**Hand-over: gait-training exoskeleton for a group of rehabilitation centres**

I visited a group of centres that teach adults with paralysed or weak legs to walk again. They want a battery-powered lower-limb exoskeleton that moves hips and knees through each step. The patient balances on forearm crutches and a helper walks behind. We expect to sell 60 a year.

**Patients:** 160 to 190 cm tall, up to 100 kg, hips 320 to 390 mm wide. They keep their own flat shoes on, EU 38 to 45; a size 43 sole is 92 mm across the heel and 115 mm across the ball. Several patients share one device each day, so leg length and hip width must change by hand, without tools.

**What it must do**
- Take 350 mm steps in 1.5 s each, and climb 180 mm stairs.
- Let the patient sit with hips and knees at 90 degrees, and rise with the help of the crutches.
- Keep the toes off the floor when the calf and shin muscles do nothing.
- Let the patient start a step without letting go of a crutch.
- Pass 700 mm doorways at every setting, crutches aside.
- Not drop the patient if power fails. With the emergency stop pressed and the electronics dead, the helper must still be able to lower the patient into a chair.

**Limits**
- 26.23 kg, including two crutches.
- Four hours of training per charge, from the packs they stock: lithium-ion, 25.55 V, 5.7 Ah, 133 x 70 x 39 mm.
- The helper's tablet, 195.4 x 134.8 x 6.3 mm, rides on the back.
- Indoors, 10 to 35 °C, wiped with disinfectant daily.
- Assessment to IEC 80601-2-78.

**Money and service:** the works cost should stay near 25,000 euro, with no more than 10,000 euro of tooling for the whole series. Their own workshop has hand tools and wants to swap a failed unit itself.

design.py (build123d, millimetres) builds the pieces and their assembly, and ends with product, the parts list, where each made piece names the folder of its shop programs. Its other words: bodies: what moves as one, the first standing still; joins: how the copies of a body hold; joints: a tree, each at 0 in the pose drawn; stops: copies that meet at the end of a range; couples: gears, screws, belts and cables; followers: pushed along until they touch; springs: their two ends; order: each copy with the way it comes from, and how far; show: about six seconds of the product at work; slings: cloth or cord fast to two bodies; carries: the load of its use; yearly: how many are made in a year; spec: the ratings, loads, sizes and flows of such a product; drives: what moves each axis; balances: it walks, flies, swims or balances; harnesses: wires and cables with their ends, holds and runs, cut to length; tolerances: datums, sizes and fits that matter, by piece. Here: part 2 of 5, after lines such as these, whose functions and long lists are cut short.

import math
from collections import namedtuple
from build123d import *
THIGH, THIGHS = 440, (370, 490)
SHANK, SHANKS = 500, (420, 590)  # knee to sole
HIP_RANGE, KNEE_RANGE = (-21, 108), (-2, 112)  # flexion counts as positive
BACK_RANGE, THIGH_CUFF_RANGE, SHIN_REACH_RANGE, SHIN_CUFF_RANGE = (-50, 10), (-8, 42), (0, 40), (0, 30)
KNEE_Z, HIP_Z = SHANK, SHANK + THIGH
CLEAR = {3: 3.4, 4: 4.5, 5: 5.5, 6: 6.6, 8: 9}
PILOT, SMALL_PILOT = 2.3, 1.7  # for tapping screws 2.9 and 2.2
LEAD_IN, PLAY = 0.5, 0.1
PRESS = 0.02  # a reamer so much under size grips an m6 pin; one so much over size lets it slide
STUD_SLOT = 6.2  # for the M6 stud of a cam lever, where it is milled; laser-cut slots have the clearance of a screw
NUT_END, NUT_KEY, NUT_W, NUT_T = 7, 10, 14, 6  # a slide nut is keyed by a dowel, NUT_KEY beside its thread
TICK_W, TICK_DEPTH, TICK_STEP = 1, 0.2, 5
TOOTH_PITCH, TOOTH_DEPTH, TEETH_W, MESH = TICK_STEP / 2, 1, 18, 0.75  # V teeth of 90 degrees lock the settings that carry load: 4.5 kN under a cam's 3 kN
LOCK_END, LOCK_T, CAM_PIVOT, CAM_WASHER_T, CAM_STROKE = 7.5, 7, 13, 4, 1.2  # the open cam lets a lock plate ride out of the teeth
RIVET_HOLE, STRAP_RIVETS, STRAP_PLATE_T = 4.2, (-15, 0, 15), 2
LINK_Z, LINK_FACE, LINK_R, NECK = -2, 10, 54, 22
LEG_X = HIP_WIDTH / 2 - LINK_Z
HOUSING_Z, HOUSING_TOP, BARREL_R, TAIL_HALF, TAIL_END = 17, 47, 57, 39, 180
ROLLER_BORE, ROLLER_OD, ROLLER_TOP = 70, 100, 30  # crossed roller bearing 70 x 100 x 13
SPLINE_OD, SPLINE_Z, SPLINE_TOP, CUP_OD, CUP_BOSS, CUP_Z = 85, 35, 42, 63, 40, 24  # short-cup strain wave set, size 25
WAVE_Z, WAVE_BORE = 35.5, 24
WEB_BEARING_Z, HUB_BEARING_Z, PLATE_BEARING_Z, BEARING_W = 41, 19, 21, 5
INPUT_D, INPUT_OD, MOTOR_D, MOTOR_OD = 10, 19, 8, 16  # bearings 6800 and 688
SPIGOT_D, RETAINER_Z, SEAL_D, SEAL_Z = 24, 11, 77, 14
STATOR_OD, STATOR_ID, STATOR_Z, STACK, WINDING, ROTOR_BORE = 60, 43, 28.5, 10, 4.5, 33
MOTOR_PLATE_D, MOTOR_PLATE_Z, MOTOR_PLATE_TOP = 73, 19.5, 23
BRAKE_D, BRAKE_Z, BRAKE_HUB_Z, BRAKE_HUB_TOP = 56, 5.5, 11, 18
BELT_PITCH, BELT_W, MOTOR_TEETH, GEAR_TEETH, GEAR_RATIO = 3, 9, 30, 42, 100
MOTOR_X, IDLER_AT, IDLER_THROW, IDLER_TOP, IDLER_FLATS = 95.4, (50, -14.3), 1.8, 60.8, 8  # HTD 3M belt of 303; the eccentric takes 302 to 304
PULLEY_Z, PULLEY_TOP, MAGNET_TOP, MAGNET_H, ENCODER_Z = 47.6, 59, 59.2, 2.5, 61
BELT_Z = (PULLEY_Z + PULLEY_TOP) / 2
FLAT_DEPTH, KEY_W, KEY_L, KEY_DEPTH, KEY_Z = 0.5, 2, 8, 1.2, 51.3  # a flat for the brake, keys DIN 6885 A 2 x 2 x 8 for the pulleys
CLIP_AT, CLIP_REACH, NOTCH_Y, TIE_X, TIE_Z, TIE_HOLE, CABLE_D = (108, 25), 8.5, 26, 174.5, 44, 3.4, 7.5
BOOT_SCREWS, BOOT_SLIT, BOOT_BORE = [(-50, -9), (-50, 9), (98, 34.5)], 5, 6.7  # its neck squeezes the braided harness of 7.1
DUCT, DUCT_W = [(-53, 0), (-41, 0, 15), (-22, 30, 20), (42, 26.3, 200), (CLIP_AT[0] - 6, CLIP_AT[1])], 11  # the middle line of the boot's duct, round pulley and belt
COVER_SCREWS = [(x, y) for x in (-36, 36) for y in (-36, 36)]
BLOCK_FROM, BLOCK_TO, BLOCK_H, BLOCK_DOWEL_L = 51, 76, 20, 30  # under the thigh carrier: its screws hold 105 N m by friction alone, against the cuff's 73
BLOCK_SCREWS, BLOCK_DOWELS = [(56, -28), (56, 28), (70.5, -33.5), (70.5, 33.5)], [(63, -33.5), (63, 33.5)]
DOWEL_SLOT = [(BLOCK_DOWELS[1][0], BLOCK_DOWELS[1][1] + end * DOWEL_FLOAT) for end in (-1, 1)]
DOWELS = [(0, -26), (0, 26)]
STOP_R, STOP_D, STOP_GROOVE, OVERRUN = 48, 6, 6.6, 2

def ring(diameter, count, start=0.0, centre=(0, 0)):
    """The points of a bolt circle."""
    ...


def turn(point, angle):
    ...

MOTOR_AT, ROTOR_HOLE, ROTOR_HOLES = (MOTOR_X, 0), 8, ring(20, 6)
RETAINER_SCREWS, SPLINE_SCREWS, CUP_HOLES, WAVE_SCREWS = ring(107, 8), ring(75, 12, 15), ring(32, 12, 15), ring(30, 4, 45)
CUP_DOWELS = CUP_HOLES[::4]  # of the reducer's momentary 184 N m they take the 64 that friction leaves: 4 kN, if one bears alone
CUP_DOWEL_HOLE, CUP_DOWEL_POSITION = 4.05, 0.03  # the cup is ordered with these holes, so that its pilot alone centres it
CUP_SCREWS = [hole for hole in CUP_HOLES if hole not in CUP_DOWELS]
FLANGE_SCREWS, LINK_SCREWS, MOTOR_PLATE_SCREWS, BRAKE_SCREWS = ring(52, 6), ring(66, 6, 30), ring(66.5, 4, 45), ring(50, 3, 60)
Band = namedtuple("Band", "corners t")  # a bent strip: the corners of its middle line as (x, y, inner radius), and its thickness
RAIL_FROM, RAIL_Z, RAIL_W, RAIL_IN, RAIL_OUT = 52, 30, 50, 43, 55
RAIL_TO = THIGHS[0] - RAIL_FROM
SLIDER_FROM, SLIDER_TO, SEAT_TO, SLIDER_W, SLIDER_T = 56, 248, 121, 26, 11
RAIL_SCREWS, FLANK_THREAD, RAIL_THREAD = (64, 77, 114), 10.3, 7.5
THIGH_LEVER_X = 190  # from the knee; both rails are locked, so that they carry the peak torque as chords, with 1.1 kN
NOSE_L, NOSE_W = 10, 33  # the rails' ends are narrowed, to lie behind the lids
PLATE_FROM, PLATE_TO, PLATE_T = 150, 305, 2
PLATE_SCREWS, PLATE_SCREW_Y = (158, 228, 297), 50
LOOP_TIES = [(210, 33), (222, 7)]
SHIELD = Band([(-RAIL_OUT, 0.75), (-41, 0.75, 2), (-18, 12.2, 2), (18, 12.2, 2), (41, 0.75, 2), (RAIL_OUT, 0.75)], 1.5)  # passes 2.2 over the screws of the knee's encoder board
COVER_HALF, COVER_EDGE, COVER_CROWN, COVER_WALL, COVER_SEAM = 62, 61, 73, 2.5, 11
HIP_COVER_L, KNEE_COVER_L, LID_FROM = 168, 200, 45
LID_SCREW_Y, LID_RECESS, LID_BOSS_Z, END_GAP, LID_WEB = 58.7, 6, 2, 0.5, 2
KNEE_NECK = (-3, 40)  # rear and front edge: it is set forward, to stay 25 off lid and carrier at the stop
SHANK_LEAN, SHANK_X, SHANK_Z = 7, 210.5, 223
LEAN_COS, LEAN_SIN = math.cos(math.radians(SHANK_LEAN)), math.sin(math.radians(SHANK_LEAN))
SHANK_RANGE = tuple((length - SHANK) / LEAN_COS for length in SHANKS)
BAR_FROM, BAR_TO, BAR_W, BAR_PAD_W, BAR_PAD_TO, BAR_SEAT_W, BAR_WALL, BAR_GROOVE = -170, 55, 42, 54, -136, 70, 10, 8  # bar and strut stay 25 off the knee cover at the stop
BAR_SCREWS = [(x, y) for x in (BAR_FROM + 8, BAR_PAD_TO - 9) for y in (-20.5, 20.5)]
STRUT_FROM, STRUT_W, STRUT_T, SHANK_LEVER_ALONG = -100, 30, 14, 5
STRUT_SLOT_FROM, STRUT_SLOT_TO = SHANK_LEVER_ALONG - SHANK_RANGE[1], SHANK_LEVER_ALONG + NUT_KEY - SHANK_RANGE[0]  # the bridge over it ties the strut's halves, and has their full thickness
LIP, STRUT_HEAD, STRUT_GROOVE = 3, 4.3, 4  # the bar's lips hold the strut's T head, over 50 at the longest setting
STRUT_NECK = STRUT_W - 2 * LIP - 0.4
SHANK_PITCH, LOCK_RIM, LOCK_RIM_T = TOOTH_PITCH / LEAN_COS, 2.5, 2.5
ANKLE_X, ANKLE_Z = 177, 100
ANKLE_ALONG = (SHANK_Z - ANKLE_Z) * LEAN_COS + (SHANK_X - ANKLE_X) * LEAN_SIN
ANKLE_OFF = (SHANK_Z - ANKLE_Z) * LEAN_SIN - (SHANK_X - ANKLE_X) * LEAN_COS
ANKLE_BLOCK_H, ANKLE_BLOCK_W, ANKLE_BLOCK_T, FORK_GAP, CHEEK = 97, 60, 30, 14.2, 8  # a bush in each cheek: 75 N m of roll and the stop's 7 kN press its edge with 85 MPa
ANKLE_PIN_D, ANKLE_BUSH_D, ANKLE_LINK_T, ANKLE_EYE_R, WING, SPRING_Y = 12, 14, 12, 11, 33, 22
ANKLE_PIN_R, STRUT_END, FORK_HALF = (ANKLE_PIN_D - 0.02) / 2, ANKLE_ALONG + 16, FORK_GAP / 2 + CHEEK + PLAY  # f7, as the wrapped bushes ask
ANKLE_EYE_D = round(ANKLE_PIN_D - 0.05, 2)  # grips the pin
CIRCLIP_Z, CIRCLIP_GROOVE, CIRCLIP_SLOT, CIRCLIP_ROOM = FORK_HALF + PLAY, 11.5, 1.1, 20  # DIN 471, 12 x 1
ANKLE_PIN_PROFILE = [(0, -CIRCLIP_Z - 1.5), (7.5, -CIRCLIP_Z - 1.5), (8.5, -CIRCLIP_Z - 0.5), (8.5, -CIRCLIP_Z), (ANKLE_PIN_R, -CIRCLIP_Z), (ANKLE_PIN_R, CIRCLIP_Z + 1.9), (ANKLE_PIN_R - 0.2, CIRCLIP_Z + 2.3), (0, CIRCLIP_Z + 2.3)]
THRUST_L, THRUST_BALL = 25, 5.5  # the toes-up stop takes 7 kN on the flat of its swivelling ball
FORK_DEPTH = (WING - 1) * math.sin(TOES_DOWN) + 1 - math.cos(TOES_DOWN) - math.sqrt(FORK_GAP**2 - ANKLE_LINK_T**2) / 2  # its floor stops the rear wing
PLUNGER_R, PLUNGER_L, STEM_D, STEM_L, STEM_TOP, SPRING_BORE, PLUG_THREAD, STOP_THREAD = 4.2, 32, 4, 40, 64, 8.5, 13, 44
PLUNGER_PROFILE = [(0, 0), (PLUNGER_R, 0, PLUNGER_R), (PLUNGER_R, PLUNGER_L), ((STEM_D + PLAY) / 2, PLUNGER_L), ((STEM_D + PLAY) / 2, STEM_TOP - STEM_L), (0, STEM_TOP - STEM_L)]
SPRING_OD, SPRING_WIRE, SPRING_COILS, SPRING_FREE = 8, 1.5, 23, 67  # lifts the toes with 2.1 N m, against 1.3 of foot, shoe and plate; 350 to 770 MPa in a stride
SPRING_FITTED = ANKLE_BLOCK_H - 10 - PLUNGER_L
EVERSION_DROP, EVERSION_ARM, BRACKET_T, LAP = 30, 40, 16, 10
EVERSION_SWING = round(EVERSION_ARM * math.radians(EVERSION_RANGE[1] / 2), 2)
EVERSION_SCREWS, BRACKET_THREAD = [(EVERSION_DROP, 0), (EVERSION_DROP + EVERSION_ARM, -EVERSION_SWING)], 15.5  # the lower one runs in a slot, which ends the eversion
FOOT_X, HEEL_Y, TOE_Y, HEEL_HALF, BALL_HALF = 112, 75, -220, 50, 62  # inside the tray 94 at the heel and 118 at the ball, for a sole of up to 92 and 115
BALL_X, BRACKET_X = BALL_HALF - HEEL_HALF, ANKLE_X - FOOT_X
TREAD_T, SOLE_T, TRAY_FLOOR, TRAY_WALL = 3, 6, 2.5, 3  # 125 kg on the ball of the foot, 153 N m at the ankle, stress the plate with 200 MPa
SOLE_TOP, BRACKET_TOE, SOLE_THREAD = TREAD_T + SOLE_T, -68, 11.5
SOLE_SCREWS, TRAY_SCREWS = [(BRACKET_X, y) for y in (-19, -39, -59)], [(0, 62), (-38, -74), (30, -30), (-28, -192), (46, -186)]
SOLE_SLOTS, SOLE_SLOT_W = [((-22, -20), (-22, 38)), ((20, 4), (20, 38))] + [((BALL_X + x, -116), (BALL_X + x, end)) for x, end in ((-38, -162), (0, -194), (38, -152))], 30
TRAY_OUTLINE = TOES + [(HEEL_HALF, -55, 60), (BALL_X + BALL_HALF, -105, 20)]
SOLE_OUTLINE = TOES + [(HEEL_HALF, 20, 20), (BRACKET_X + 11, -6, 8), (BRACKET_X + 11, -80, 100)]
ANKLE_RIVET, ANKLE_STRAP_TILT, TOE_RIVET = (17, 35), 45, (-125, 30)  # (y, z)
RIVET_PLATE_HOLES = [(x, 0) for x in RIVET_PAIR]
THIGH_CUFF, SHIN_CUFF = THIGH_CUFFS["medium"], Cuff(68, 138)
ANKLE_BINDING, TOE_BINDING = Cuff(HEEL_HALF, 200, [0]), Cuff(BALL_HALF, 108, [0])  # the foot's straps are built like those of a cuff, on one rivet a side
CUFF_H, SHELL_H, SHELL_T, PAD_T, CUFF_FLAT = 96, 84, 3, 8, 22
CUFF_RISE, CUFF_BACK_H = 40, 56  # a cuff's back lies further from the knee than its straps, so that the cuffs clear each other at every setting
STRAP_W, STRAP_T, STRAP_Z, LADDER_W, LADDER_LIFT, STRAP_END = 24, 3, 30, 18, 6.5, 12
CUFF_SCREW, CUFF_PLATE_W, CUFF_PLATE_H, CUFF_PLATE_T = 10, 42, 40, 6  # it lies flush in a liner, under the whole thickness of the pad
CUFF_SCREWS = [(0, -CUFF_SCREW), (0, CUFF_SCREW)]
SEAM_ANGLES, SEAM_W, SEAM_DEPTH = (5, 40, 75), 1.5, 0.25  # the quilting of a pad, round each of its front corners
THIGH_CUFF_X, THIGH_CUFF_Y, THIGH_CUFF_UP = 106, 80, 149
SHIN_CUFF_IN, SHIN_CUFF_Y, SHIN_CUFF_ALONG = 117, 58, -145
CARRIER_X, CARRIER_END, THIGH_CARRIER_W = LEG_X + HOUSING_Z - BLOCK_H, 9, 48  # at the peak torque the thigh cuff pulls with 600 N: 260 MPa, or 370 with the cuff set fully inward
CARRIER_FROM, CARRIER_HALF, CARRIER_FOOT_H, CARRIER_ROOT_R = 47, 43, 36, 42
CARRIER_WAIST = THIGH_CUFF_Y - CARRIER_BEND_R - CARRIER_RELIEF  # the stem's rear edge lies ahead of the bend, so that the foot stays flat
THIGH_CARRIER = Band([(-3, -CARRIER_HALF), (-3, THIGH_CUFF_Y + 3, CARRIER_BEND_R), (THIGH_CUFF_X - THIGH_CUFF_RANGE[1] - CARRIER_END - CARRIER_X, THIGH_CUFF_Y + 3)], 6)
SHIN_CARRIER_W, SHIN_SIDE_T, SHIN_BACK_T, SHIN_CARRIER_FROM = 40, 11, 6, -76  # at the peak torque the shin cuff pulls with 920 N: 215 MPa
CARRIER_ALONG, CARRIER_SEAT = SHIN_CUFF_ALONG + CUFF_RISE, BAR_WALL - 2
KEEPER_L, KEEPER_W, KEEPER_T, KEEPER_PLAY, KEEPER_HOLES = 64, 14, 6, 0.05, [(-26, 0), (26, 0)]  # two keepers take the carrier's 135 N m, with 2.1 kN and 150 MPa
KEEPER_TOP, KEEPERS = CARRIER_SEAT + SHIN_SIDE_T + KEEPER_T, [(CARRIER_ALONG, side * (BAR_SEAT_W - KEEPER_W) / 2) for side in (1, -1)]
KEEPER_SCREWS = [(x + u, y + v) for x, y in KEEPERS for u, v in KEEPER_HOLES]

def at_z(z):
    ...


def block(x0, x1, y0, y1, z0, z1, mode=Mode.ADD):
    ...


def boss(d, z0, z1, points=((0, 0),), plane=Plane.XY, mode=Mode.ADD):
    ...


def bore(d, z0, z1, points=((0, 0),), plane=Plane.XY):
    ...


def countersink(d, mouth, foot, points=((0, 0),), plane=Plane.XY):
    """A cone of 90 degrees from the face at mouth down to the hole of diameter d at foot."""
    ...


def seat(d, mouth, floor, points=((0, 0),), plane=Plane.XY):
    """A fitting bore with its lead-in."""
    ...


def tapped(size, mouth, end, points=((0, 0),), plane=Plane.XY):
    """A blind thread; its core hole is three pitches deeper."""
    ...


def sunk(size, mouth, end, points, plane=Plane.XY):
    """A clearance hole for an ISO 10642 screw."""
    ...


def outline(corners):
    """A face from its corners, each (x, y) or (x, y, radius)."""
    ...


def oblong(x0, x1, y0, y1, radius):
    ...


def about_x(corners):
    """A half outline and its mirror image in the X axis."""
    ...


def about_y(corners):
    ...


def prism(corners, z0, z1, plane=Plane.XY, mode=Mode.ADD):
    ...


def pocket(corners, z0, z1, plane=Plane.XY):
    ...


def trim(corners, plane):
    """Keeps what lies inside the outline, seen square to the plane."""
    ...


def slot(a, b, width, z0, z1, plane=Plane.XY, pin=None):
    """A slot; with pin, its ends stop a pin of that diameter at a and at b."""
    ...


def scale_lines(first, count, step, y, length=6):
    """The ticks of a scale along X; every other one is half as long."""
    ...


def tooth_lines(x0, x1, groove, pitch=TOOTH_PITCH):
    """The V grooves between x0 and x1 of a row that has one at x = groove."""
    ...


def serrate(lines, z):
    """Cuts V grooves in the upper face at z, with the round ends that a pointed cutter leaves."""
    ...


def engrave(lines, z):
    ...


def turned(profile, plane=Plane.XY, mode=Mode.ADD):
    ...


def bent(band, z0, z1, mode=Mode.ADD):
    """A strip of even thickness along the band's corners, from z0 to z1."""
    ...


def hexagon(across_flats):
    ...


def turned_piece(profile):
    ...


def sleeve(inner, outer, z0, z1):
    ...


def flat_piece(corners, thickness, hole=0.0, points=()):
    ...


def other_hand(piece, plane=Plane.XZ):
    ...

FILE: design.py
def make_roller_inner_ring():
    middle = (HOUSING_Z + ROLLER_TOP) / 2
    return turned_piece([(ROLLER_BORE / 2, HOUSING_Z, 0.6), (41.85, HOUSING_Z), (41.85, middle - 3.7), (45.55, middle), (41.85, middle + 3.7), (41.85, ROLLER_TOP), (ROLLER_BORE / 2, ROLLER_TOP, 0.6)])


def make_circular_spline():
    with BuildPart() as spline:
        turned([(CUP_OD / 2 + 0.1, SPLINE_Z), (SPLINE_OD / 2, SPLINE_Z), (SPLINE_OD / 2, SPLINE_TOP, 0.4), (CUP_OD / 2 + 0.1, SPLINE_TOP)])
        bore(3, SPLINE_Z, SPLINE_TOP, SPLINE_SCREWS)
    return spline.part


def make_flexspline():
    with BuildPart() as cup:
        turned([(12, CUP_Z), (CUP_BOSS / 2, CUP_Z, 0.5), (CUP_BOSS / 2, CUP_Z + 2.2), (CUP_OD / 2, CUP_Z + 2.2), (CUP_OD / 2, SPLINE_TOP), (CUP_OD / 2 - 0.7, SPLINE_TOP), (CUP_OD / 2 - 0.7, CUP_Z + 2.8),
                (CUP_BOSS / 2, CUP_Z + 2.8), (CUP_BOSS / 2, CUP_Z + 3.6), (12, CUP_Z + 3.6)])
        bore(CLEAR[4], CUP_Z, CUP_Z + 4, CUP_SCREWS)
        bore(CUP_DOWEL_HOLE, CUP_Z, CUP_Z + 4, CUP_DOWELS)
    return cup.part


def make_wave_generator():
    with BuildPart() as cam:
        turned([(WAVE_BORE / 2, WAVE_Z, 0.5), (CUP_OD / 2 - 0.8, WAVE_Z), (CUP_OD / 2 - 0.8, SPLINE_TOP - 0.2), (22, SPLINE_TOP - 0.2), (22, WAVE_Z + 5), (WAVE_BORE / 2, WAVE_Z + 5)])
        bore(3, WAVE_Z, WAVE_Z + 5, WAVE_SCREWS)
    return cam.part


def make_inner_ring(d):
    return turned_piece([(d / 2, 0, 0.3), (d / 2 + 1.3, 0), (d / 2 + 1.3, BEARING_W), (d / 2, BEARING_W, 0.3)])


def make_outer_ring(d, outside):
    return turned_piece([(d / 2 + 1.5, 0), (outside / 2, 0, 0.3), (outside / 2, BEARING_W, 0.3), (d / 2 + 1.5, BEARING_W)])


def make_stator():
    """The lamination stack with its end windings."""
    low, high, inner, outer = STATOR_Z - WINDING, STATOR_Z + STACK + WINDING, STATOR_ID / 2 + 1.3, STATOR_OD / 2 - 2
    return turned_piece([(inner, low, 1.3), (outer, low, 1.3), (outer, STATOR_Z), (STATOR_OD / 2, STATOR_Z), (STATOR_OD / 2, STATOR_Z + STACK), (outer, STATOR_Z + STACK), (outer, high, 1.3), (inner, high, 1.3),
                         (inner, STATOR_Z + STACK), (STATOR_ID / 2, STATOR_Z + STACK), (STATOR_ID / 2, STATOR_Z), (inner, STATOR_Z)])


def make_rotor():
    return turned_piece([(ROTOR_BORE / 2, STATOR_Z - 1, 0.4), (STATOR_ID / 2 - 0.6, STATOR_Z - 1), (STATOR_ID / 2 - 0.6, STATOR_Z + STACK + 1), (ROTOR_BORE / 2, STATOR_Z + STACK + 1)])


def make_brake_body():
    with BuildPart() as brake:
        turned([(8.2, BRAKE_Z), (BRAKE_D / 2, BRAKE_Z), (BRAKE_D / 2, MOTOR_PLATE_Z), (8.2, MOTOR_PLATE_Z), (8.2, 18.2), (17.5, 18.2), (17.5, 15.8), (8.2, 15.8)])
        bore(CLEAR[3], BRAKE_Z, MOTOR_PLATE_Z, BRAKE_SCREWS)
        bore(6, BRAKE_Z, MOTOR_PLATE_TOP - 10, BRAKE_SCREWS)
    return brake.part


def make_brake_disc():
    with BuildPart() as disc:
        turned([(MOTOR_D / 2 + 0.02, BRAKE_HUB_Z), (8, BRAKE_HUB_Z), (8, 16), (17, 16), (17, BRAKE_HUB_TOP), (MOTOR_D / 2 + 0.02, BRAKE_HUB_TOP)])
        block(MOTOR_D / 2 - FLAT_DEPTH + 0.02, 5, -3, 3, BRAKE_HUB_Z, BRAKE_HUB_TOP)
    return disc.part


def pitch_radius(teeth):
    return teeth * BELT_PITCH / (2 * math.pi)


def make_pulley(teeth, hole, flanges):
    tip = pitch_radius(teeth) - 0.38
    with BuildPart() as pulley:
        prism([turn(p, 360 * k / teeth) for k in range(teeth) for p in ((tip - 0.04, -1), (tip - 1.2, -0.5), (tip - 1.2, 0.5), (tip - 0.04, 1))], PULLEY_Z, PULLEY_TOP)
        for z in (PULLEY_Z, PULLEY_TOP - 0.8)[:flanges]:
            boss(2 * tip + 4, z, z + 0.8)
        bore(hole + 0.02, PULLEY_Z, PULLEY_TOP)
        block(0, hole / 2 + 1, -KEY_W / 2 - 0.01, KEY_W / 2 + 0.01, PULLEY_Z, PULLEY_TOP, Mode.SUBTRACT)
        bore(3, 0, tip, [(0, BELT_Z)], Plane.YZ)
    return pulley.part


def make_timing_belt():
    """The belt's back, from the land between its teeth outward."""
    centres, ways = [Vector(), Vector(IDLER_AT), Vector(MOTOR_AT)], [Vector(-1, 0), Vector(0, -1), Vector(1, 0)]
    with BuildPart() as belt:
        with BuildSketch(at_z(BELT_Z)):
            for more, mode in ((0.8, Mode.ADD), (-0.38, Mode.SUBTRACT)):
                radii, spans = [pitch_radius(GEAR_TEETH) + more, more - 0.8 - INPUT_OD / 2, pitch_radius(MOTOR_TEETH) + more], []  # the idler bends it backward
                for a, b in ((0, 1), (1, 2), (2, 0)):
                    apart = centres[b] - centres[a]
                    outward = apart.normalized().rotate(Axis.Z, -math.degrees(math.acos((radii[a] - radii[b]) / apart.length)))
                    spans.append([centres[k] + outward * radii[k] for k in (a, b)])
                with BuildLine():
                    for k, span in enumerate(spans):
                        ThreePointArc(spans[k - 1][1], centres[k] + ways[k] * radii[k], span[0])
                        Line(*span)
                make_face(mode=mode)
        extrude(amount=BELT_W / 2, both=True)
    return belt.part


def make_output_seal():
    with BuildPart() as seal:
        Torus(SEAL_D / 2 + 0.75, 0.75)
    return seal.part


def make_standoff():
    with BuildPart() as standoff:
        prism(hexagon(5.5), 0, ENCODER_Z - HOUSING_TOP)
        boss(3, -3, 0)
        bore(3, 7, ENCODER_Z - HOUSING_TOP)
    return standoff.part


def make_cable_clip():
    with BuildPart() as clip:
        boss(CABLE_D + 2, -5, 5, [(0, CABLE_D / 2 + 1)], Plane.YZ)
        block(-5, 5, 0, CLIP_REACH + 4, 0, 2)
        bore(CABLE_D - 0.5, -5, 5, [(0, CABLE_D / 2 + 1)], Plane.YZ)
        bore(CLEAR[3], 0, 2, [(0, CLIP_REACH)])
    return clip.part


def duct_band(width):
    return Band([(x, y, *[r - width / 2 for r in bend]) for x, y, *bend in DUCT], width)


def make_cable_boot():
    """Closes the notch of the hip cover, and leads the leg harness past belt and pulleys in a duct. The finished harness is pressed in through its slit."""
    middle, (x, y), (post_x, post_y) = HOUSING_TOP + CABLE_D / 2 + 1, BOOT_SCREWS[-1], COVER_SCREWS[-1]
    top = middle + DUCT_W / 2
    with BuildPart() as boot:
        prism([(-7, COVER_SEAM), (7, COVER_SEAM), (7, middle + 7, 7), (-7, middle + 7, 7)], -COVER_HALF - 2, -BARREL_R - 0.5, Plane.YZ)
        prism(about_y([(DUCT_W / 2, HOUSING_TOP), (DUCT_W / 2, top, DUCT_W / 2)]), -BARREL_R - 1, DUCT[0][0], Plane.YZ)
        bent(duct_band(DUCT_W), HOUSING_TOP, top)
        for side in (1, -1):
            prism(oblong(-55, -46, side * 2, side * 13, 2), HOUSING_TOP, HOUSING_TOP + 2)
        prism(oblong(x - 4, x + 3.5, y - 8, y + 4, 2), HOUSING_TOP, HOUSING_TOP + 2)
        bore(BOOT_BORE, -COVER_HALF - 2, DUCT[0][0], [(0, middle)], Plane.YZ)
        countersink(BOOT_BORE, -COVER_HALF - 2, -COVER_HALF - 0.5, [(0, middle)], Plane.YZ)
        bent(duct_band(CABLE_D + 0.5), HOUSING_TOP + 0.9, top - 1.5, Mode.SUBTRACT)
        bent(duct_band(BOOT_SLIT), middle, top, Mode.SUBTRACT)
        block(-COVER_HALF - 2, DUCT[0][0], -BOOT_SLIT / 2, BOOT_SLIT / 2, middle, middle + 7, Mode.SUBTRACT)
        block(post_x - 5, post_x + 5, post_y - 9, post_y, HOUSING_TOP, top, Mode.SUBTRACT)  # here a post of the cover is the outer wall
        bore(CLEAR[3], HOUSING_TOP, HOUSING_TOP + 2, BOOT_SCREWS)
    return boot.part


# ================================================================ thigh
RAIL_TICKS = scale_lines(THIGHS[0] - KNEE_COVER_L, (THIGHS[1] - THIGHS[0]) // TICK_STEP + 1, TICK_STEP, 12)
RAIL_SLOT = (THIGHS[0] - THIGH_LEVER_X, THIGHS[1] - THIGH_LEVER_X + NUT_KEY)
RAIL_TEETH = tooth_lines(RAIL_SLOT[0] - LOCK_END, RAIL_SLOT[1] + LOCK_END, RAIL_SLOT[0] + TOOTH_PITCH / 2)
LOCK_HOLES = [(0, 0), (NUT_KEY, 0)]
LOCK_TEETH, SHANK_LOCK_TEETH = (tooth_lines(-LOCK_END - 1, NUT_KEY + LOCK_END + 1, 0, pitch) for pitch in (TOOTH_PITCH, SHANK_PITCH))


def make_rear_rail():
    """Z points out of the thigh's front or rear, from the thigh's middle."""
    with BuildPart() as rail:
        block(RAIL_FROM, RAIL_TO, -RAIL_W / 2, RAIL_W / 2, RAIL_IN, RAIL_OUT)
        block(RAIL_FROM, RAIL_TO, -SLIDER_W / 2, SLIDER_W / 2, RAIL_IN, TAIL_HALF + SLIDER_T, Mode.SUBTRACT)
        sunk(5, RAIL_OUT, RAIL_IN, [(x, 0) for x in RAIL_SCREWS])
        serrate(RAIL_TEETH, RAIL_OUT)
        slot((RAIL_SLOT[0], 0), (RAIL_SLOT[1], 0), STUD_SLOT, RAIL_IN, RAIL_OUT, pin=6)
        for side in (1, -1):
            for end in (RAIL_FROM, RAIL_TO):
                pocket(oblong(end - NOSE_L, end + NOSE_L, side * NOSE_W / 2, side * RAIL_W, 3), RAIL_IN, RAIL_OUT)
            tapped(3, side * RAIL_W / 2, side * (RAIL_W / 2 - RAIL_THREAD), [(x, PLATE_SCREW_Y) for x in PLATE_SCREWS], Plane.XZ)
    return rail.part


def make_front_rail():
    plain = make_rear_rail()
    with BuildPart() as rail:
        add(plain)
        engrave(RAIL_TICKS, RAIL_OUT)
    return rail.part


def lock_outline(more=0.0):
    return oblong(-LOCK_END - more, NUT_KEY + LOCK_END + more, -TEETH_W / 2 - more, TEETH_W / 2 + more, 3.5 + more)


def make_lock_plate():
    """Lies under a cam lever, on its stud; a key pin in it shares the load. Its teeth are on top."""
    with BuildPart() as lock:
        prism(lock_outline(), -LOCK_T, 0)
        serrate(LOCK_TEETH, 0)
        bore(6.1, -LOCK_T, 0)
        bore(6 - PRESS, -LOCK_T, 0, [(NUT_KEY, 0)])
    return lock.part


def make_rail_seat():
    with BuildPart() as spacer:
        prism(oblong(SLIDER_FROM, SEAT_TO, (PLAY - SLIDER_W) / 2, (SLIDER_W - PLAY) / 2, 2), 0, SLIDER_T)
        bore(CLEAR[5], 0, SLIDER_T, [(x, 0) for x in RAIL_SCREWS])
        slot((RAIL_SCREWS[1] + 14, 0), (RAIL_SCREWS[2] - 14, 0), 15, 0, SLIDER_T)
    return spacer.part


def make_thigh_slider():
    top, half = SLIDER_T - 0.04, (SLIDER_W - PLAY) / 2
    with BuildPart() as slider:
        prism(oblong(SLIDER_FROM, SLIDER_TO, -half, half, 3), 0, top)
        bore(CLEAR[5], 0, top, [(x, 0) for x in RAIL_SCREWS])
        bore(10, 4, top, [(x, 0) for x in RAIL_SCREWS])
        bore(6, 0, top, [(THIGH_LEVER_X, 0)])
        bore(6.1, 0, top, [(THIGH_LEVER_X - NUT_KEY, 0)])
        slot((THIGH_LEVER_X + 16, 0), (SLIDER_TO - 13, 0), 14, 0, top)  # beyond the lock it only guides
    return slider.part


def make_thigh_plate():
    """Ties the rails together on the inner side and carries the loop of the knee's harness."""
    notch = THIGHS[0] - BLOCK_TO - 1  # for the carrier block
    with BuildPart() as plate:
        prism(about_x([(notch, TAIL_HALF + 1, 2), (PLATE_TO, TAIL_HALF + 1, 3), (PLATE_TO, RAIL_OUT, 3), (PLATE_FROM, RAIL_OUT, 3)]), 0, PLATE_T)
        bore(CLEAR[3], 0, PLATE_T, [(x, side * PLATE_SCREW_Y) for x in PLATE_SCREWS for side in (1, -1)])
        bore(TIE_HOLE, 0, PLATE_T, [(x, y + side * 4) for x, y in LOOP_TIES for side in (1, -1)])  # for cable ties
    return plate.part


def make_thigh_shield():
    with BuildPart() as shield:
        bent(SHIELD, PLATE_FROM, PLATE_TO)
        bore(CLEAR[3], -3, 1, [(side * PLATE_SCREW_Y, z) for z in PLATE_SCREWS for side in (1, -1)], Plane.XZ)
    return shield.part


def crowned(inset, length, mode):
    """The outer cover's body: a crowned section that runs along the thigh and swings round the joint."""
    rise = COVER_CROWN - COVER_EDGE
    radius, half, edge = (COVER_HALF**2 + rise**2) / (2 * rise) - inset, COVER_HALF - inset, 6 - inset
    centre = Vector(0, COVER_CROWN - inset - radius)
    lean = math.degrees(math.asin((half - edge) / (radius - edge)))
    corner = centre + Vector(turn((0, radius - edge), -lean))
    crown = [centre + Vector(turn((0, radius), -a)) for a in (lean, lean / 2, 0)]
    shoulder = [corner + Vector(turn((0, edge), -a)) for a in (90, 45, lean)]
    section = Face(Wire([Edge.make_three_point_arc(*shoulder), Edge.make_three_point_arc(*crown), *Wire.make_polygon([crown[2], (0, COVER_SEAM), (half, COVER_SEAM), shoulder[0]], close=False).edges()]))
    revolve(Plane.YZ * section, Axis.Z, 180, mode=mode)
    extrude([Plane.YZ * section, Rot(Z=180) * (Plane.YZ * section)], amount=length, dir=(1, 0, 0), mode=mode)


def telescope_section():
    """The opening in the end walls of cover and lid, round rails, shield, plate and screw heads"""
    side, heads, low, high = RAIL_OUT + END_GAP, PLATE_SCREW_Y - 3.5, RAIL_Z - RAIL_W / 2 - PLATE_T - END_GAP, RAIL_Z + RAIL_W / 2 + SHIELD.t + END_GAP
    (crown, rise, _), (foot, level, _) = SHIELD.corners[3:5]
    return about_y([(heads, low), (heads, low - 1.7), (side, low - 1.7), (side, high + 1.7), (foot - 3.5, high + 1.7), (crown + 2 * END_GAP, high + rise - level)])


def lid_screws(length):
    return [(x, side * LID_SCREW_Y) for x in (70, length - 34) for side in (1, -1)]


def drive_cover(length):
    with BuildPart() as skin:
        crowned(0, length, Mode.ADD)
    with BuildPart() as cover:
        add(skin.part)
        crowned(COVER_WALL, length - COVER_WALL, Mode.SUBTRACT)
        pocket(telescope_section(), length - 2 * COVER_WALL, length, Plane.YZ)
        boss(10, HOUSING_TOP, COVER_CROWN, COVER_SCREWS)
        add(skin.part, mode=Mode.INTERSECT)
        bore(CLEAR[3], HOUSING_TOP, COVER_CROWN, COVER_SCREWS)
        bore(6.4, HOUSING_TOP + 2, COVER_CROWN, COVER_SCREWS)
        for x, y in lid_screws(length):
            block(x - 5, x + 5, math.copysign(RAIL_OUT + 0.5, y), math.copysign(COVER_HALF - 1, y), COVER_SEAM, COVER_SEAM + 14)
        bore(PILOT, COVER_SEAM, COVER_SEAM + 9, lid_screws(length))
    return cover.part


def make_hip_cover():
    shell, top = drive_cover(HIP_COVER_L), HOUSING_TOP + CABLE_D / 2 + 8.3
    with BuildPart() as cover:
        add(shell)
        with BuildPart(mode=Mode.SUBTRACT):  # notch for the cable boot, with a tongue that shuts its slit
            prism([(-7.3, 0), (7.3, 0), (7.3, top, 7.3), (-7.3, top, 7.3)], -COVER_HALF - 1, -50, Plane.YZ)
            block(-COVER_HALF - 1, -50, 0.3 - BOOT_SLIT / 2, BOOT_SLIT / 2 - 0.3, top - 3, top, Mode.SUBTRACT)
    return cover.part


def make_knee_cover():
    shell, notch = drive_cover(KNEE_COVER_L), oblong(THIGH_LEVER_X - NUT_KEY - LOCK_END - END_GAP, KNEE_COVER_L + 9, RAIL_Z - TEETH_W / 2 - END_GAP, RAIL_Z + TEETH_W / 2 + END_GAP, 4)
    with BuildPart() as cover:
        add(shell)
        for side in (1, -1):
            pocket(notch, side * RAIL_OUT, side * (COVER_HALF + 1), Plane.XZ)  # for the lock plates
    return cover.part


def lid_plan(length, inset):
    return about_x([(length - inset, 70), (LID_FROM + 21 + inset, 70), (LID_FROM + inset, 28)])

def drive_lid(length):
    """The cover's inner half; it ends where the next link swings. There two webs shut the corners between cover and drive."""
    inner = COVER_HALF - COVER_WALL
    with BuildPart() as lid:
        prism(about_y([(COVER_HALF, COVER_SEAM), (COVER_HALF, LINK_Z, 6)]), LID_FROM, length, Plane.YZ)
        trim(lid_plan(length, 0), Plane.XY)
        bore(2 * LINK_R + 2, LINK_Z, COVER_SEAM)
        with BuildPart(mode=Mode.SUBTRACT):
            prism(about_y([(inner, COVER_SEAM), (inner, LINK_Z + COVER_WALL, 3.5)]), LID_FROM, length, Plane.YZ)
            trim(lid_plan(length, COVER_WALL), Plane.XY)
            bore(2 * BARREL_R, LINK_Z, COVER_SEAM)
        with BuildSketch(at_z(COVER_SEAM)):
            Rectangle(length / 2, 2 * inner - END_GAP, align=(Align.MIN, Align.CENTER))
            add(outline(lid_plan(length, COVER_WALL)), mode=Mode.SUBTRACT)
            Circle(BARREL_R + END_GAP, mode=Mode.SUBTRACT)
        extrude(amount=LID_WEB, dir=(0, 0, 1))
        pocket(telescope_section(), length - COVER_WALL, length, Plane.YZ)
        for x, y in lid_screws(length):
            block(x - 5.5, x + 5.5, math.copysign(RAIL_OUT + 0.5, y), math.copysign(COVER_HALF - 1, y), LID_BOSS_Z, COVER_SEAM)
            slot((x, y), (x, 2 * y), LID_RECESS, LINK_Z, COVER_SEAM - 2.5)
            block(x - LID_RECESS / 2, x + LID_RECESS / 2, math.copysign(RAIL_OUT, y), y, LID_BOSS_Z, COVER_SEAM - 2.5, Mode.SUBTRACT)  # the head's recess runs right through the boss
        bore(3.2, LINK_Z, COVER_SEAM, lid_screws(length))
    return lid.part


def make_hip_lid():
    return drive_lid(HIP_COVER_L)


def make_knee_lid():
    shell = drive_lid(KNEE_COVER_L)
    with BuildPart() as lid:
        add(shell)
        pocket(oblong(0, BLOCK_TO + END_GAP, -TAIL_HALF - END_GAP, TAIL_HALF + END_GAP, 2), LINK_Z, COVER_SEAM + LID_WEB)  # round the carrier block
    return lid.part


def link_face(neck_angle, limits):
    """The holes by which a link sits on the output flange, and two closed grooves in which the stop pins run, out of a finger's reach."""
    half, r = (limits[1] - limits[0]) / 2 + OVERRUN, STOP_GROOVE / 2
    for middle in (neck_angle - 90, neck_angle + 90):
        flanks = [Edge.make_three_point_arc(*[turn((STOP_R + off, 0), middle + a) for a in (-half, 0, half)]) for off in (r, -r)]
        ends = [Edge.make_three_point_arc(*[turn(p, middle + end * half) for p in ((STOP_R + r, 0), (STOP_R, end * r), (STOP_R - r, 0))]) for end in (1, -1)]
        extrude(at_z(LINK_FACE) * Face(Wire([flanks[0], ends[0], flanks[1], ends[1]])), amount=5.5, dir=(0, 0, -1), mode=Mode.SUBTRACT)
    seat(SPIGOT_D, LINK_FACE, LINK_Z)
    bore(CLEAR[5], LINK_Z, LINK_FACE, LINK_SCREWS)
    bore(9.5, LINK_Z, LINK_FACE - 5.7, LINK_SCREWS)
    bore(4.1, LINK_FACE - 5, LINK_FACE, DOWELS)
    bore(18, LINK_Z + 3, LINK_FACE, ring(58, 6))  # pockets between the screws


# ================================================================ shank, ankle and foot
def drive_frame(side, joint):
    """side: 1 for the wearer's left, -1 for the right."""
    return Plane((side * LEG_X, 0, HIP_Z if joint == "hip" else KNEE_Z), x_dir=(0, 0, -1 if joint == "hip" else 1), z_dir=(side, 0, 0)).location


def shank_frame(side):
    return Plane((side * SHANK_X, 0, SHANK_Z), x_dir=(-side * LEAN_SIN, 0, -LEAN_COS), z_dir=(side * LEAN_COS, 0, -LEAN_SIN)).location


def make_left_knee_link():
    bar = Plane(drive_frame(1, "knee").inverse() * shank_frame(1))
    top, end = (bar.from_local_coords((x, 0, -BAR_GROOVE)).X for x in (BAR_FROM, BAR_PAD_TO))
    (rear, front), half = KNEE_NECK, BAR_PAD_W / 2
    with BuildPart() as link:
        with BuildSketch(at_z(LINK_Z)) as plan:
            Circle(LINK_R)
            add(outline([(0, front), (top + 8, front, 30), (top - 20, half, 20), (end, half, 3), (end, -half, 3), (top, -half, 3), (top, rear, 18), (0, rear)]))
            fillet(plan.vertices().filter_by_position(Axis.X, -LINK_R, -1), 9)
        extrude(amount=LINK_FACE - LINK_Z)
        for side in (1, -1):  # cheeks, between which the strut rises at the shortest setting
            prism(oblong(end, top, side * (STRUT_W / 2 + 0.5), side * BAR_PAD_W / 2, 3), LINK_FACE, LINK_FACE + 12)
        pocket(oblong(BAR_FROM - 5, BAR_PAD_TO + 5, -BAR_PAD_W, BAR_PAD_W, 1), -BAR_GROOVE, BAR_WALL, bar)
        pocket(oblong(end - 10, top, -STRUT_W / 2 - 0.5, STRUT_W / 2 + 0.5, 4.5), LINK_FACE - 4.5, LINK_FACE)
        tapped(5, -BAR_GROOVE, -BAR_GROOVE - 9, BAR_SCREWS, bar)
        link_face(180, KNEE_RANGE)
    return link.part


def make_right_knee_link():
    return other_hand(make_left_knee_link())


STRUT_TICKS = scale_lines(BAR_TO - SHANK_RANGE[1], (SHANKS[1] - SHANKS[0]) // TICK_STEP + 1, TICK_STEP / LEAN_COS, -11, -3)  # read at the bar's end
STRUT_TEETH = tooth_lines(STRUT_SLOT_FROM - LOCK_END, STRUT_SLOT_TO + LOCK_END, SHANK_LEVER_ALONG + SHANK_PITCH / 2, SHANK_PITCH)
CARRIER_KEYS = [(CARRIER_ALONG, side * NUT_KEY) for side in (1, -1)]  # the front one takes the key pin


def make_shank_bar():
    seat_from, seat_to = (CARRIER_ALONG + side * (SHIN_CARRIER_W + PLAY) / 2 for side in (-1, 1))
    lever = Plane(Pos(SHANK_LEVER_ALONG, 0))
    with BuildPart() as bar:
        prism(about_x([(BAR_TO, BAR_W / 2, 3), (seat_to + 28, BAR_W / 2, 20), (seat_to + 14, BAR_SEAT_W / 2, 4), (seat_from - 14, BAR_SEAT_W / 2, 4), (seat_from - 22, BAR_PAD_W / 2, 12), (BAR_FROM, BAR_PAD_W / 2, 3)]), -BAR_GROOVE, BAR_WALL)
        for side in (1, -1):  # the seat's wings are thinner than the guide
            pocket(oblong(BAR_PAD_TO + 10, 0, side * BAR_W / 2, side * BAR_SEAT_W, 9), -BAR_GROOVE, -2)
        block(BAR_FROM, BAR_TO, LIP - STRUT_W / 2, STRUT_W / 2 - LIP, -BAR_GROOVE, 0, Mode.SUBTRACT)
        block(BAR_FROM, BAR_TO, -STRUT_W / 2, STRUT_W / 2, -STRUT_HEAD - PLAY, 0, Mode.SUBTRACT)
        slot((BAR_TO - 14, 0), (BAR_TO, 0), 18, 0, 2)  # room for the ankle pin at the shortest setting
        sunk(5, BAR_WALL, -BAR_GROOVE, BAR_SCREWS)
        pocket(lock_outline(PLAY / 2), 0, BAR_WALL, lever)  # window of the lock
        pocket(lock_outline(LOCK_RIM + 0.2), BAR_WALL - LOCK_RIM_T, BAR_WALL, lever)
        block(seat_from, seat_to, -BAR_SEAT_W, BAR_SEAT_W, CARRIER_SEAT, BAR_WALL, Mode.SUBTRACT)  # guides the shin carrier
        bore(6, 0, BAR_WALL, [(CARRIER_ALONG, 0)])
        bore(6.1, 0, BAR_WALL, CARRIER_KEYS)
        bore(5, -BAR_GROOVE, BAR_WALL, KEEPER_SCREWS)
    return bar.part


def make_carrier_keeper():
    """Bridges the shin carrier at an end of its seat, so that the cam only has to hold the teeth in mesh."""
    with BuildPart() as keeper:
        prism(oblong(-KEEPER_L / 2, KEEPER_L / 2, -KEEPER_W / 2, KEEPER_W / 2, 4), BAR_WALL, KEEPER_TOP)
        block(-(SHIN_CARRIER_W + 0.4) / 2, (SHIN_CARRIER_W + 0.4) / 2, -KEEPER_W, KEEPER_W, BAR_WALL, KEEPER_TOP - KEEPER_T + KEEPER_PLAY, Mode.SUBTRACT)
        sunk(5, KEEPER_TOP, BAR_WALL, KEEPER_HOLES)
    return keeper.part


def make_shank_lock():
    """Its rim lies on the bar, so that the cam also draws the strut tight. Its teeth are on top."""
    height = BAR_WALL + MESH - 0.03
    with BuildPart() as lock:
        prism(lock_outline(), 0, height)
        prism(lock_outline(LOCK_RIM), 0, LOCK_RIM_T)
        serrate(SHANK_LOCK_TEETH, height)
        bore(STUD_SLOT, 0, height, LOCK_HOLES)
    return lock.part


def make_left_shank_strut():
    top, end, half = ANKLE_ALONG - ANKLE_BLOCK_H, STRUT_END, (STRUT_W - PLAY) / 2
    ankle = Plane((ANKLE_ALONG, 0, ANKLE_OFF), x_dir=(LEAN_COS, 0, LEAN_SIN), z_dir=(-LEAN_SIN, 0, LEAN_COS))
    square = lambda x: ANKLE_OFF + ((x - ANKLE_ALONG) * LEAN_SIN - FORK_HALF) / LEAN_COS  # the inner cheek's face stands square to the pin
    cheek = [(ANKLE_ALONG - 30, -ANKLE_BLOCK_T, 30), (ANKLE_ALONG - 13, square(ANKLE_ALONG - 13), 12), (end, square(end))]
    with BuildPart() as strut:
        prism([(STRUT_FROM, 0), (STRUT_FROM, -6), (STRUT_FROM + 3, -STRUT_T), (-52, -STRUT_T, 12), (-40, -20, 12), (top - 20, -ANKLE_BLOCK_T, 120), *cheek, (end, 0)], -half, half, Plane.XZ)
        for start, side in ((top, -1), (ANKLE_ALONG - STOP_THREAD, 1)):  # a long block behind for the spring, a short one in front for the stop
            prism([(start, -STRUT_HEAD - STRUT_GROOVE, 3), (start, -ANKLE_BLOCK_T, 1 if side > 0 else 6), *cheek, (end, -STRUT_HEAD - STRUT_GROOVE)], 0, side * ANKLE_BLOCK_W / 2, Plane.XZ)
        trim(about_x([(end, 12, 12), (ANKLE_ALONG - 18, ANKLE_BLOCK_W / 2 + 8), (STRUT_FROM + 26, ANKLE_BLOCK_W / 2 + 8), (STRUT_FROM, 4, 6)]), Plane.XY)
        serrate(STRUT_TEETH, 0)
        for side in (1, -1):
            block(STRUT_FROM, end, side * STRUT_NECK / 2, side * STRUT_W, -STRUT_HEAD - STRUT_GROOVE, -STRUT_HEAD, Mode.SUBTRACT)
        a, b = (ankle.from_local_coords((x, 0, 0)) for x in (-FORK_DEPTH, 30))
        slot((a.X, a.Z), (b.X, b.Z), FORK_GAP, -ANKLE_BLOCK_W, ANKLE_BLOCK_W, Plane.XZ)
        slot((STRUT_SLOT_FROM, 0), (STRUT_SLOT_TO, 0), STUD_SLOT, -STRUT_T, 0, pin=6)
        slot((STRUT_FROM - 5, 0), (STRUT_SLOT_TO + NUT_END - 3, 0), NUT_W + 0.4, -2 * ANKLE_BLOCK_T, -STRUT_T)
        bore(ANKLE_BUSH_D, -25, 25, plane=ankle)
        bore(CIRCLIP_ROOM, FORK_HALF, 25, plane=ankle)  # the circlip passes under the bar
        # the spring's room behind the pin, the toes-up stop screw in front of it
        bore(SPRING_BORE, top, end, [(SPRING_Y, ANKLE_OFF)], Plane.YZ)
        bore(10, top, top + PLUG_THREAD, [(SPRING_Y, ANKLE_OFF)], Plane.YZ)
        bore(8, ANKLE_ALONG - STOP_THREAD, end, [(-SPRING_Y, ANKLE_OFF)], Plane.YZ)
        engrave(STRUT_TICKS, 0)
    return strut.part


def make_right_shank_strut():
    return other_hand(make_left_shank_strut())


def make_slide_nut():
    return flat_piece(oblong(-NUT_END, NUT_KEY + NUT_END, -NUT_W / 2, NUT_W / 2, 3), NUT_T, 6, LOCK_HOLES)


def make_ankle_link():
    """Z is the ankle's axis, X points down. The wings meet plunger and stop screw."""
    end = EVERSION_DROP + EVERSION_ARM + 9
    with BuildPart() as link:
        with BuildSketch() as side_view:
            add(outline(about_x([(end, LAP), (18, LAP, 8), (5, WING, 2), (0, WING, 1)])))
            Circle(ANKLE_EYE_R)
            fillet(side_view.vertices().filter_by(lambda v: abs(v.X) < 0.01 and abs(v.Y) < SPRING_Y), 3.5)
        extrude(amount=BRACKET_T / 2, both=True)
        for side in (1, -1):
            block(-WING, 21, -WING, WING, side * ANKLE_LINK_T / 2, side * BRACKET_T, Mode.SUBTRACT)
        bore(ANKLE_EYE_D, -BRACKET_T, BRACKET_T)
        bore(STUD_SLOT, -LAP, LAP, EVERSION_SCREWS[:1], Plane.XZ)
        slot((EVERSION_DROP + EVERSION_ARM, -EVERSION_SWING), (EVERSION_DROP + EVERSION_ARM, EVERSION_SWING), CLEAR[6], -LAP, LAP, Plane.XZ, pin=6)
    return link.part


def make_left_foot_bracket():
    """A gusset from the ankle link's front down to the foot plate; in the frame of the link."""
    low = ANKLE_Z - SOLE_TOP
    with BuildPart() as bracket:
        prism([(low, -LAP), (EVERSION_DROP - 8, -LAP, 1), (EVERSION_DROP - 8, -LAP - 22, 6), (low - 22, BRACKET_TOE, 8), (low, BRACKET_TOE)], -BRACKET_T / 2, BRACKET_T / 2)
        bore(18, -BRACKET_T, BRACKET_T, [(EVERSION_DROP + EVERSION_ARM / 2, -LAP - 20)])
        tapped(6, LAP, LAP + BRACKET_THREAD, EVERSION_SCREWS, Plane.XZ)
        tapped(6, low, low - SOLE_THREAD, [(y, 0) for _, y in SOLE_SCREWS], Plane.YZ)
    return bracket.part


def make_right_foot_bracket():
    return other_hand(make_left_foot_bracket())


def make_ankle_pin():
    """Pressed through the link; its head and a circlip hold it in the fork."""
    with BuildPart() as pin:
        turned(ANKLE_PIN_PROFILE)
        turned([(CIRCLIP_GROOVE / 2, CIRCLIP_Z), (ANKLE_PIN_D, CIRCLIP_Z), (ANKLE_PIN_D, CIRCLIP_Z + CIRCLIP_SLOT), (CIRCLIP_GROOVE / 2, CIRCLIP_Z + CIRCLIP_SLOT)], mode=Mode.SUBTRACT)
    return pin.part


def make_circlip():
    inner, lug, gap = CIRCLIP_GROOVE / 2, 3.3, 3.3
    with BuildPart() as clip:
        boss(CIRCLIP_GROOVE + 2.9, 0, 1, [(0, 0.36)])
        block(-gap / 2 - lug, gap / 2 + lug, -inner - lug, -inner / 2, 0, 1)
        boss(2 * (inner + lug), 0, 1, mode=Mode.INTERSECT)
        bore(CIRCLIP_GROOVE, 0, 1)
        block(-gap / 2, gap / 2, -2 * inner, 0, 0, 1, Mode.SUBTRACT)
        bore(1.7, 0, 1, [(side * (gap + lug) / 2, -6.5) for side in (1, -1)])
    return clip.part


def make_thrust_screw():
    with BuildPart() as screw:
        turned([(0, -THRUST_BALL / 2), (THRUST_BALL / 2, -THRUST_BALL / 2, THRUST_BALL / 2), (THRUST_BALL / 2, 0.5), (3.3, 0.5), (4, 1.2), (4, THRUST_L), (0, THRUST_L)])
        pocket(hexagon(4), THRUST_L - 4, THRUST_L)
    return screw.part


def make_ankle_plunger():
    return turned_piece(PLUNGER_PROFILE)


def make_ankle_spring():
    return sleeve(SPRING_OD - 2 * SPRING_WIRE, SPRING_OD, 0, SPRING_FITTED)


def make_left_foot_plate():
    with BuildPart() as plate:
        prism(SOLE_OUTLINE, TREAD_T, SOLE_TOP)
        for a, b in SOLE_SLOTS:
            slot(a, b, SOLE_SLOT_W, TREAD_T, SOLE_TOP)
        sunk(6, TREAD_T, SOLE_TOP, SOLE_SCREWS)
        bore(3, TREAD_T, SOLE_TOP, TRAY_SCREWS)
    return plate.part


def make_right_foot_plate():
    return other_hand(make_left_foot_plate(), Plane.YZ)


def make_tread():
    return flat_piece(SOLE_OUTLINE, TREAD_T, 6, SOLE_SCREWS)


def make_left_foot_tray():
    """Heel cup, rim and the ears of the toe strap; it is open at the toes."""
    floor, rim, (y, z) = SOLE_TOP + TRAY_FLOOR, SOLE_TOP + 10, TOE_RIVET
    with BuildPart() as tray:
        prism(TRAY_OUTLINE, SOLE_TOP, 70)
        with BuildSketch(at_z(floor)):
            add(outline(TRAY_OUTLINE))
            offset(amount=-TRAY_WALL)
        extrude(amount=70, dir=(0, 0, 1), mode=Mode.SUBTRACT)
        trim([(HEEL_Y + 1, 0), (HEEL_Y + 1, 58), (0, 68, 14), (-38, rim, 15), (y + 26, rim, 8), (y + 14, z + 13, 8), (y - 14, z + 13, 8), (y - 30, floor), (TOE_Y - 1, floor), (TOE_Y - 1, 0)], Plane.YZ)
        for side, width in ((-1, STRAP_W), (1, LADDER_W)):  # ribs keep the toe strap upright
            for edge in (-1, 1):
                block(BALL_X + side * BALL_HALF, BALL_X + side * (BALL_HALF + STRAP_T), y + edge * (width / 2 + 0.3), y + edge * (width / 2 + 2.3), SOLE_TOP, z + 6)
        bore(RIVET_HOLE, -100, 100, [ANKLE_RIVET, TOE_RIVET], Plane.YZ)
        for x, half, rivet in ((0, HEEL_HALF, ANKLE_RIVET), (BALL_X, BALL_HALF, TOE_RIVET)):  # the rivets' heads lie below the face that the shoe touches
            bore(8, x - half + TRAY_WALL / 2, x + half - TRAY_WALL / 2, [rivet], Plane.YZ)
        sunk(3, floor, SOLE_TOP, TRAY_SCREWS)
    return tray.part


def make_right_foot_tray():
    return other_hand(make_left_foot_tray(), Plane.YZ)


# ================================================================ cuffs
def make_carrier_block():
    """In the frame of the knee drive. It stands on the housing on both sides of the brake."""
    low = HOUSING_Z - BLOCK_H
    with BuildPart() as support:
        prism(about_x([(64, 21, 8), (70.5, 28, 8), (BLOCK_TO, 30, 2), (BLOCK_TO, TAIL_HALF, 3), (BLOCK_FROM, TAIL_HALF, 2)]), low, HOUSING_Z)
        bore(2 * (BARREL_R + END_GAP), low, HOUSING_Z)
        bore(CLEAR[5], low, HOUSING_Z, BLOCK_SCREWS)
        bore(5, low, HOUSING_Z, BLOCK_DOWELS)
    return support.part


def on_carrier(points):
    """Places on the knee drive, as (y, z) of the left thigh carrier."""
    return [(y, x - THIGH_CUFF_UP - CUFF_RISE) for x, y in points]


def make_left_thigh_carrier():
    low, half, tip = CARRIER_FROM - THIGH_CUFF_UP - CUFF_RISE, THIGH_CARRIER_W / 2, THIGH_CARRIER.corners[-1][0]
    foot = low + CARRIER_FOOT_H
    with BuildPart() as carrier:
        bent(THIGH_CARRIER, low, half)
        trim([(-CARRIER_HALF, low, 14), (CARRIER_WAIST, low), (CARRIER_WAIST, -half, CARRIER_ROOT_R), (100, -half), (100, half), (-CARRIER_HALF, half, 60)], Plane.YZ)
        inside = carrier.faces().filter_by(lambda face: face.is_circular_concave).sort_by(SortBy.AREA)[-1]
        thicken(inside, -THIGH_CARRIER.t)  # in the bend, too, the cut edge stands square to the sheet
        prism([(0, low), (CARRIER_HALF, low, 14), (CARRIER_HALF, foot, 8), (CARRIER_WAIST, foot + 12, 30), (CARRIER_WAIST, foot + 36), (0, foot + 36)], -THIGH_CARRIER.t, 0, Plane.YZ)
        trim([(tip, -half, 8), (-30, -half), (-30, low - 8), (5, low - 8), (5, half), (tip, half, 8)], Plane.XZ)
        bore(CLEAR[5], -THIGH_CARRIER.t, 0, on_carrier(BLOCK_SCREWS), Plane.YZ)
        bore(5 + PRESS, -THIGH_CARRIER.t, 0, on_carrier(BLOCK_DOWELS[:1]), Plane.YZ)
        slot(*on_carrier(DOWEL_SLOT), 5 + PRESS, -THIGH_CARRIER.t, 0, Plane.YZ)
        for z in (-CUFF_SCREW, CUFF_SCREW):
            slot(*[(THIGH_CUFF_X - CARRIER_X - travel, z) for travel in THIGH_CUFF_RANGE], CLEAR[5], -THIGH_CUFF_Y - THIGH_CARRIER.t, -THIGH_CUFF_Y, Plane.XZ, pin=5)
    return carrier.part


def make_right_thigh_carrier():
    return other_hand(make_left_thigh_carrier(), Plane.XY)


CARRIER_TEETH = tooth_lines(-SHIN_REACH_RANGE[1] - NUT_KEY - LOCK_END, LOCK_END, TOOTH_PITCH / 2)


def make_shin_carrier():
    """X is rearward from the cam lever, Z outward from the seat on the bar. It thickens toward the corner, as the moment grows."""
    half, back, tip = SHIN_CARRIER_W / 2, SHIN_CUFF_Y + SHIN_BACK_T, -SHIN_CUFF_IN - SHIN_CUFF_RANGE[1] - CARRIER_END
    with BuildPart() as carrier:
        prism([(SHIN_CARRIER_FROM, 0, 1), (back - SHIN_SIDE_T, 0, 12), (SHIN_CUFF_Y, CUFF_FLAT - SHIN_CUFF_IN + 3, 60), (SHIN_CUFF_Y, tip, 2), (back, tip, 2), (back, SHIN_SIDE_T, 20), (SHIN_CARRIER_FROM, SHIN_SIDE_T, 3)], -half, half, Plane.XZ)
        serrate(CARRIER_TEETH, SHIN_SIDE_T)
        slot((-SHIN_REACH_RANGE[1] - NUT_KEY, 0), (0, 0), STUD_SLOT, 0, SHIN_SIDE_T, pin=6)
        for y in (-CUFF_SCREW, CUFF_SCREW):
            slot(*[(y, -SHIN_CUFF_IN - travel) for travel in SHIN_CUFF_RANGE], CLEAR[5], SHIN_CUFF_Y, back, Plane.YZ, pin=5)
    return carrier.part


def side_rivets(cuff, heights=(0,)):
    """The rivets of the straps' ends as (y, z), from the front."""
    return [(y - cuff.depth / 2, z) for z in heights for y in cuff.rivets]


def shell_end(cuff):
    return side_rivets(cuff)[0][0] - STRAP_END


def strap_end(cuff):
    return side_rivets(cuff)[-1][0] + STRAP_END


def shell_band(cuff):
    x, y, r, end = cuff.half - SHELL_T / 2, -SHELL_T / 2, cuff.half - CUFF_FLAT - SHELL_T, shell_end(cuff)
    return Band([(x, end), (x, y, r), (-x, y, r), (-x, end)], SHELL_T)


def pad_band(cuff):
    x, back, front, r = cuff.half - SHELL_T - PAD_T / 2, -SHELL_T - CUFF_PLATE_T - PAD_T / 2, PAD_T / 2 - cuff.depth, cuff.half - CUFF_FLAT - SHELL_T - PAD_T
    return Band(about_y([(-1, front), (-x, front, r), (-x, back, r - CUFF_PLATE_T)]), PAD_T)


def strap_band(cuff):
    x, front = -cuff.half - STRAP_T / 2, -cuff.depth - STRAP_T / 2
    return Band([(x, strap_end(cuff)), (x, front, cuff.half - CUFF_FLAT), (CUFF_FLAT + 4, front)], STRAP_T)


def cuff_side(cuff, front, more):
    """A cuff from the side, Z away from the knee; more is what the pad stands over the shell."""
    low, high, step = CUFF_RISE - CUFF_BACK_H / 2 - more, CUFF_RISE + CUFF_BACK_H / 2 + more, CUFF_FLAT - cuff.half - 8
    return [(10, high), (10, low), (step, low, 8), (step, -SHELL_H / 2 - more, 8), *front]


def cuff_shell(cuff):
    end = shell_end(cuff)
    with BuildPart() as shell:
        bent(shell_band(cuff), -SHELL_H, SHELL_H)
        trim(cuff_side(cuff, [(end, -SHELL_H / 2, 8), (end, CUFF_RISE + CUFF_BACK_H / 2, 24)], 0), Plane.YZ)
        bore(CLEAR[5], 0, SHELL_T, moved(CUFF_SCREWS, CUFF_RISE), Plane.XZ)
        bore(RIVET_HOLE, -cuff.half, cuff.half, side_rivets(cuff, (-STRAP_Z, STRAP_Z)), Plane.YZ)
    return shell.part


def cuff_liner(cuff):
    """Fills the shell's back level with the cuff plate, and runs out into its curves."""
    x, r = cuff.half - SHELL_T, cuff.half - CUFF_FLAT - SHELL_T
    with BuildPart() as liner:
        for depth, mode in ((0, Mode.ADD), (CUFF_PLATE_T, Mode.SUBTRACT)):
            prism(about_y([(x, -cuff.depth), (x, -SHELL_T - depth, r - depth)]), -CUFF_BACK_H / 2, CUFF_BACK_H / 2, mode=mode)
        block(-x, x, -26, 0, -CUFF_BACK_H, CUFF_BACK_H, Mode.INTERSECT)
        pocket(cuff_plate_outline(0.3), 0, 2 * CUFF_PLATE_T, Plane.XZ)
    return liner.part


def cuff_pad(cuff):
    more, end, front = (CUFF_H - SHELL_H) / 2, shell_end(cuff) - 2, -cuff.depth - 1
    r = cuff.half - CUFF_FLAT - SHELL_T
    with BuildPart() as pad:
        bent(pad_band(cuff), -CUFF_H, CUFF_H)
        trim(cuff_side(cuff, [(front, -CUFF_H / 2), (front, CUFF_H / 2), (end, CUFF_H / 2, 4), (end, CUFF_RISE + CUFF_BACK_H / 2 + more, 20)], more), Plane.YZ)
        for side in (1, -1):
            for angle in SEAM_ANGLES:
                pocket([(-SEAM_W, -r - SEAM_DEPTH), (SEAM_W, -r - SEAM_DEPTH), (0, SEAM_DEPTH - r)], -CUFF_H, CUFF_H, Plane(Pos(side * CUFF_FLAT, r - cuff.depth) * Rot(Z=side * angle)))
    return pad.part


def buckle_strap(cuff):
    with BuildPart() as strap:
        bent(strap_band(cuff), -STRAP_W / 2, STRAP_W / 2)
        trim(oblong(-300, strap_end(cuff), -STRAP_W / 2, STRAP_W / 2, 8), Plane.YZ)
        bore(RIVET_HOLE, -cuff.half - 5, 0, side_rivets(cuff), Plane.YZ)
        bore(RIVET_HOLE, cuff.depth, cuff.depth + 5, RIVET_PLATE_HOLES, Plane.XZ)
    return strap.part


def make_thigh_cuff_shell():
    return cuff_shell(THIGH_CUFF)


def make_shin_cuff_shell():
    return cuff_shell(SHIN_CUFF)


def make_thigh_cuff_liner():
    return cuff_liner(THIGH_CUFF)


def make_shin_cuff_liner():
    return cuff_liner(SHIN_CUFF)


def make_thigh_cuff_pad():
    return cuff_pad(THIGH_CUFF)


def make_shin_cuff_pad():
    return cuff_pad(SHIN_CUFF)


def make_thigh_buckle_strap():
    return buckle_strap(THIGH_CUFF)


def make_shin_buckle_strap():
    return buckle_strap(SHIN_CUFF)


def make_ankle_buckle_strap():
    return buckle_strap(ANKLE_BINDING)


def make_toe_buckle_strap():
    return buckle_strap(TOE_BINDING)


def cuff_plate_outline(more):
    return oblong(-CUFF_PLATE_W / 2 - more, CUFF_PLATE_W / 2 + more, -CUFF_PLATE_H / 2 - more, CUFF_PLATE_H / 2 + more, 8 + more)


def make_cuff_plate():
    return flat_piece(cuff_plate_outline(0), CUFF_PLATE_T, 5, CUFF_SCREWS)
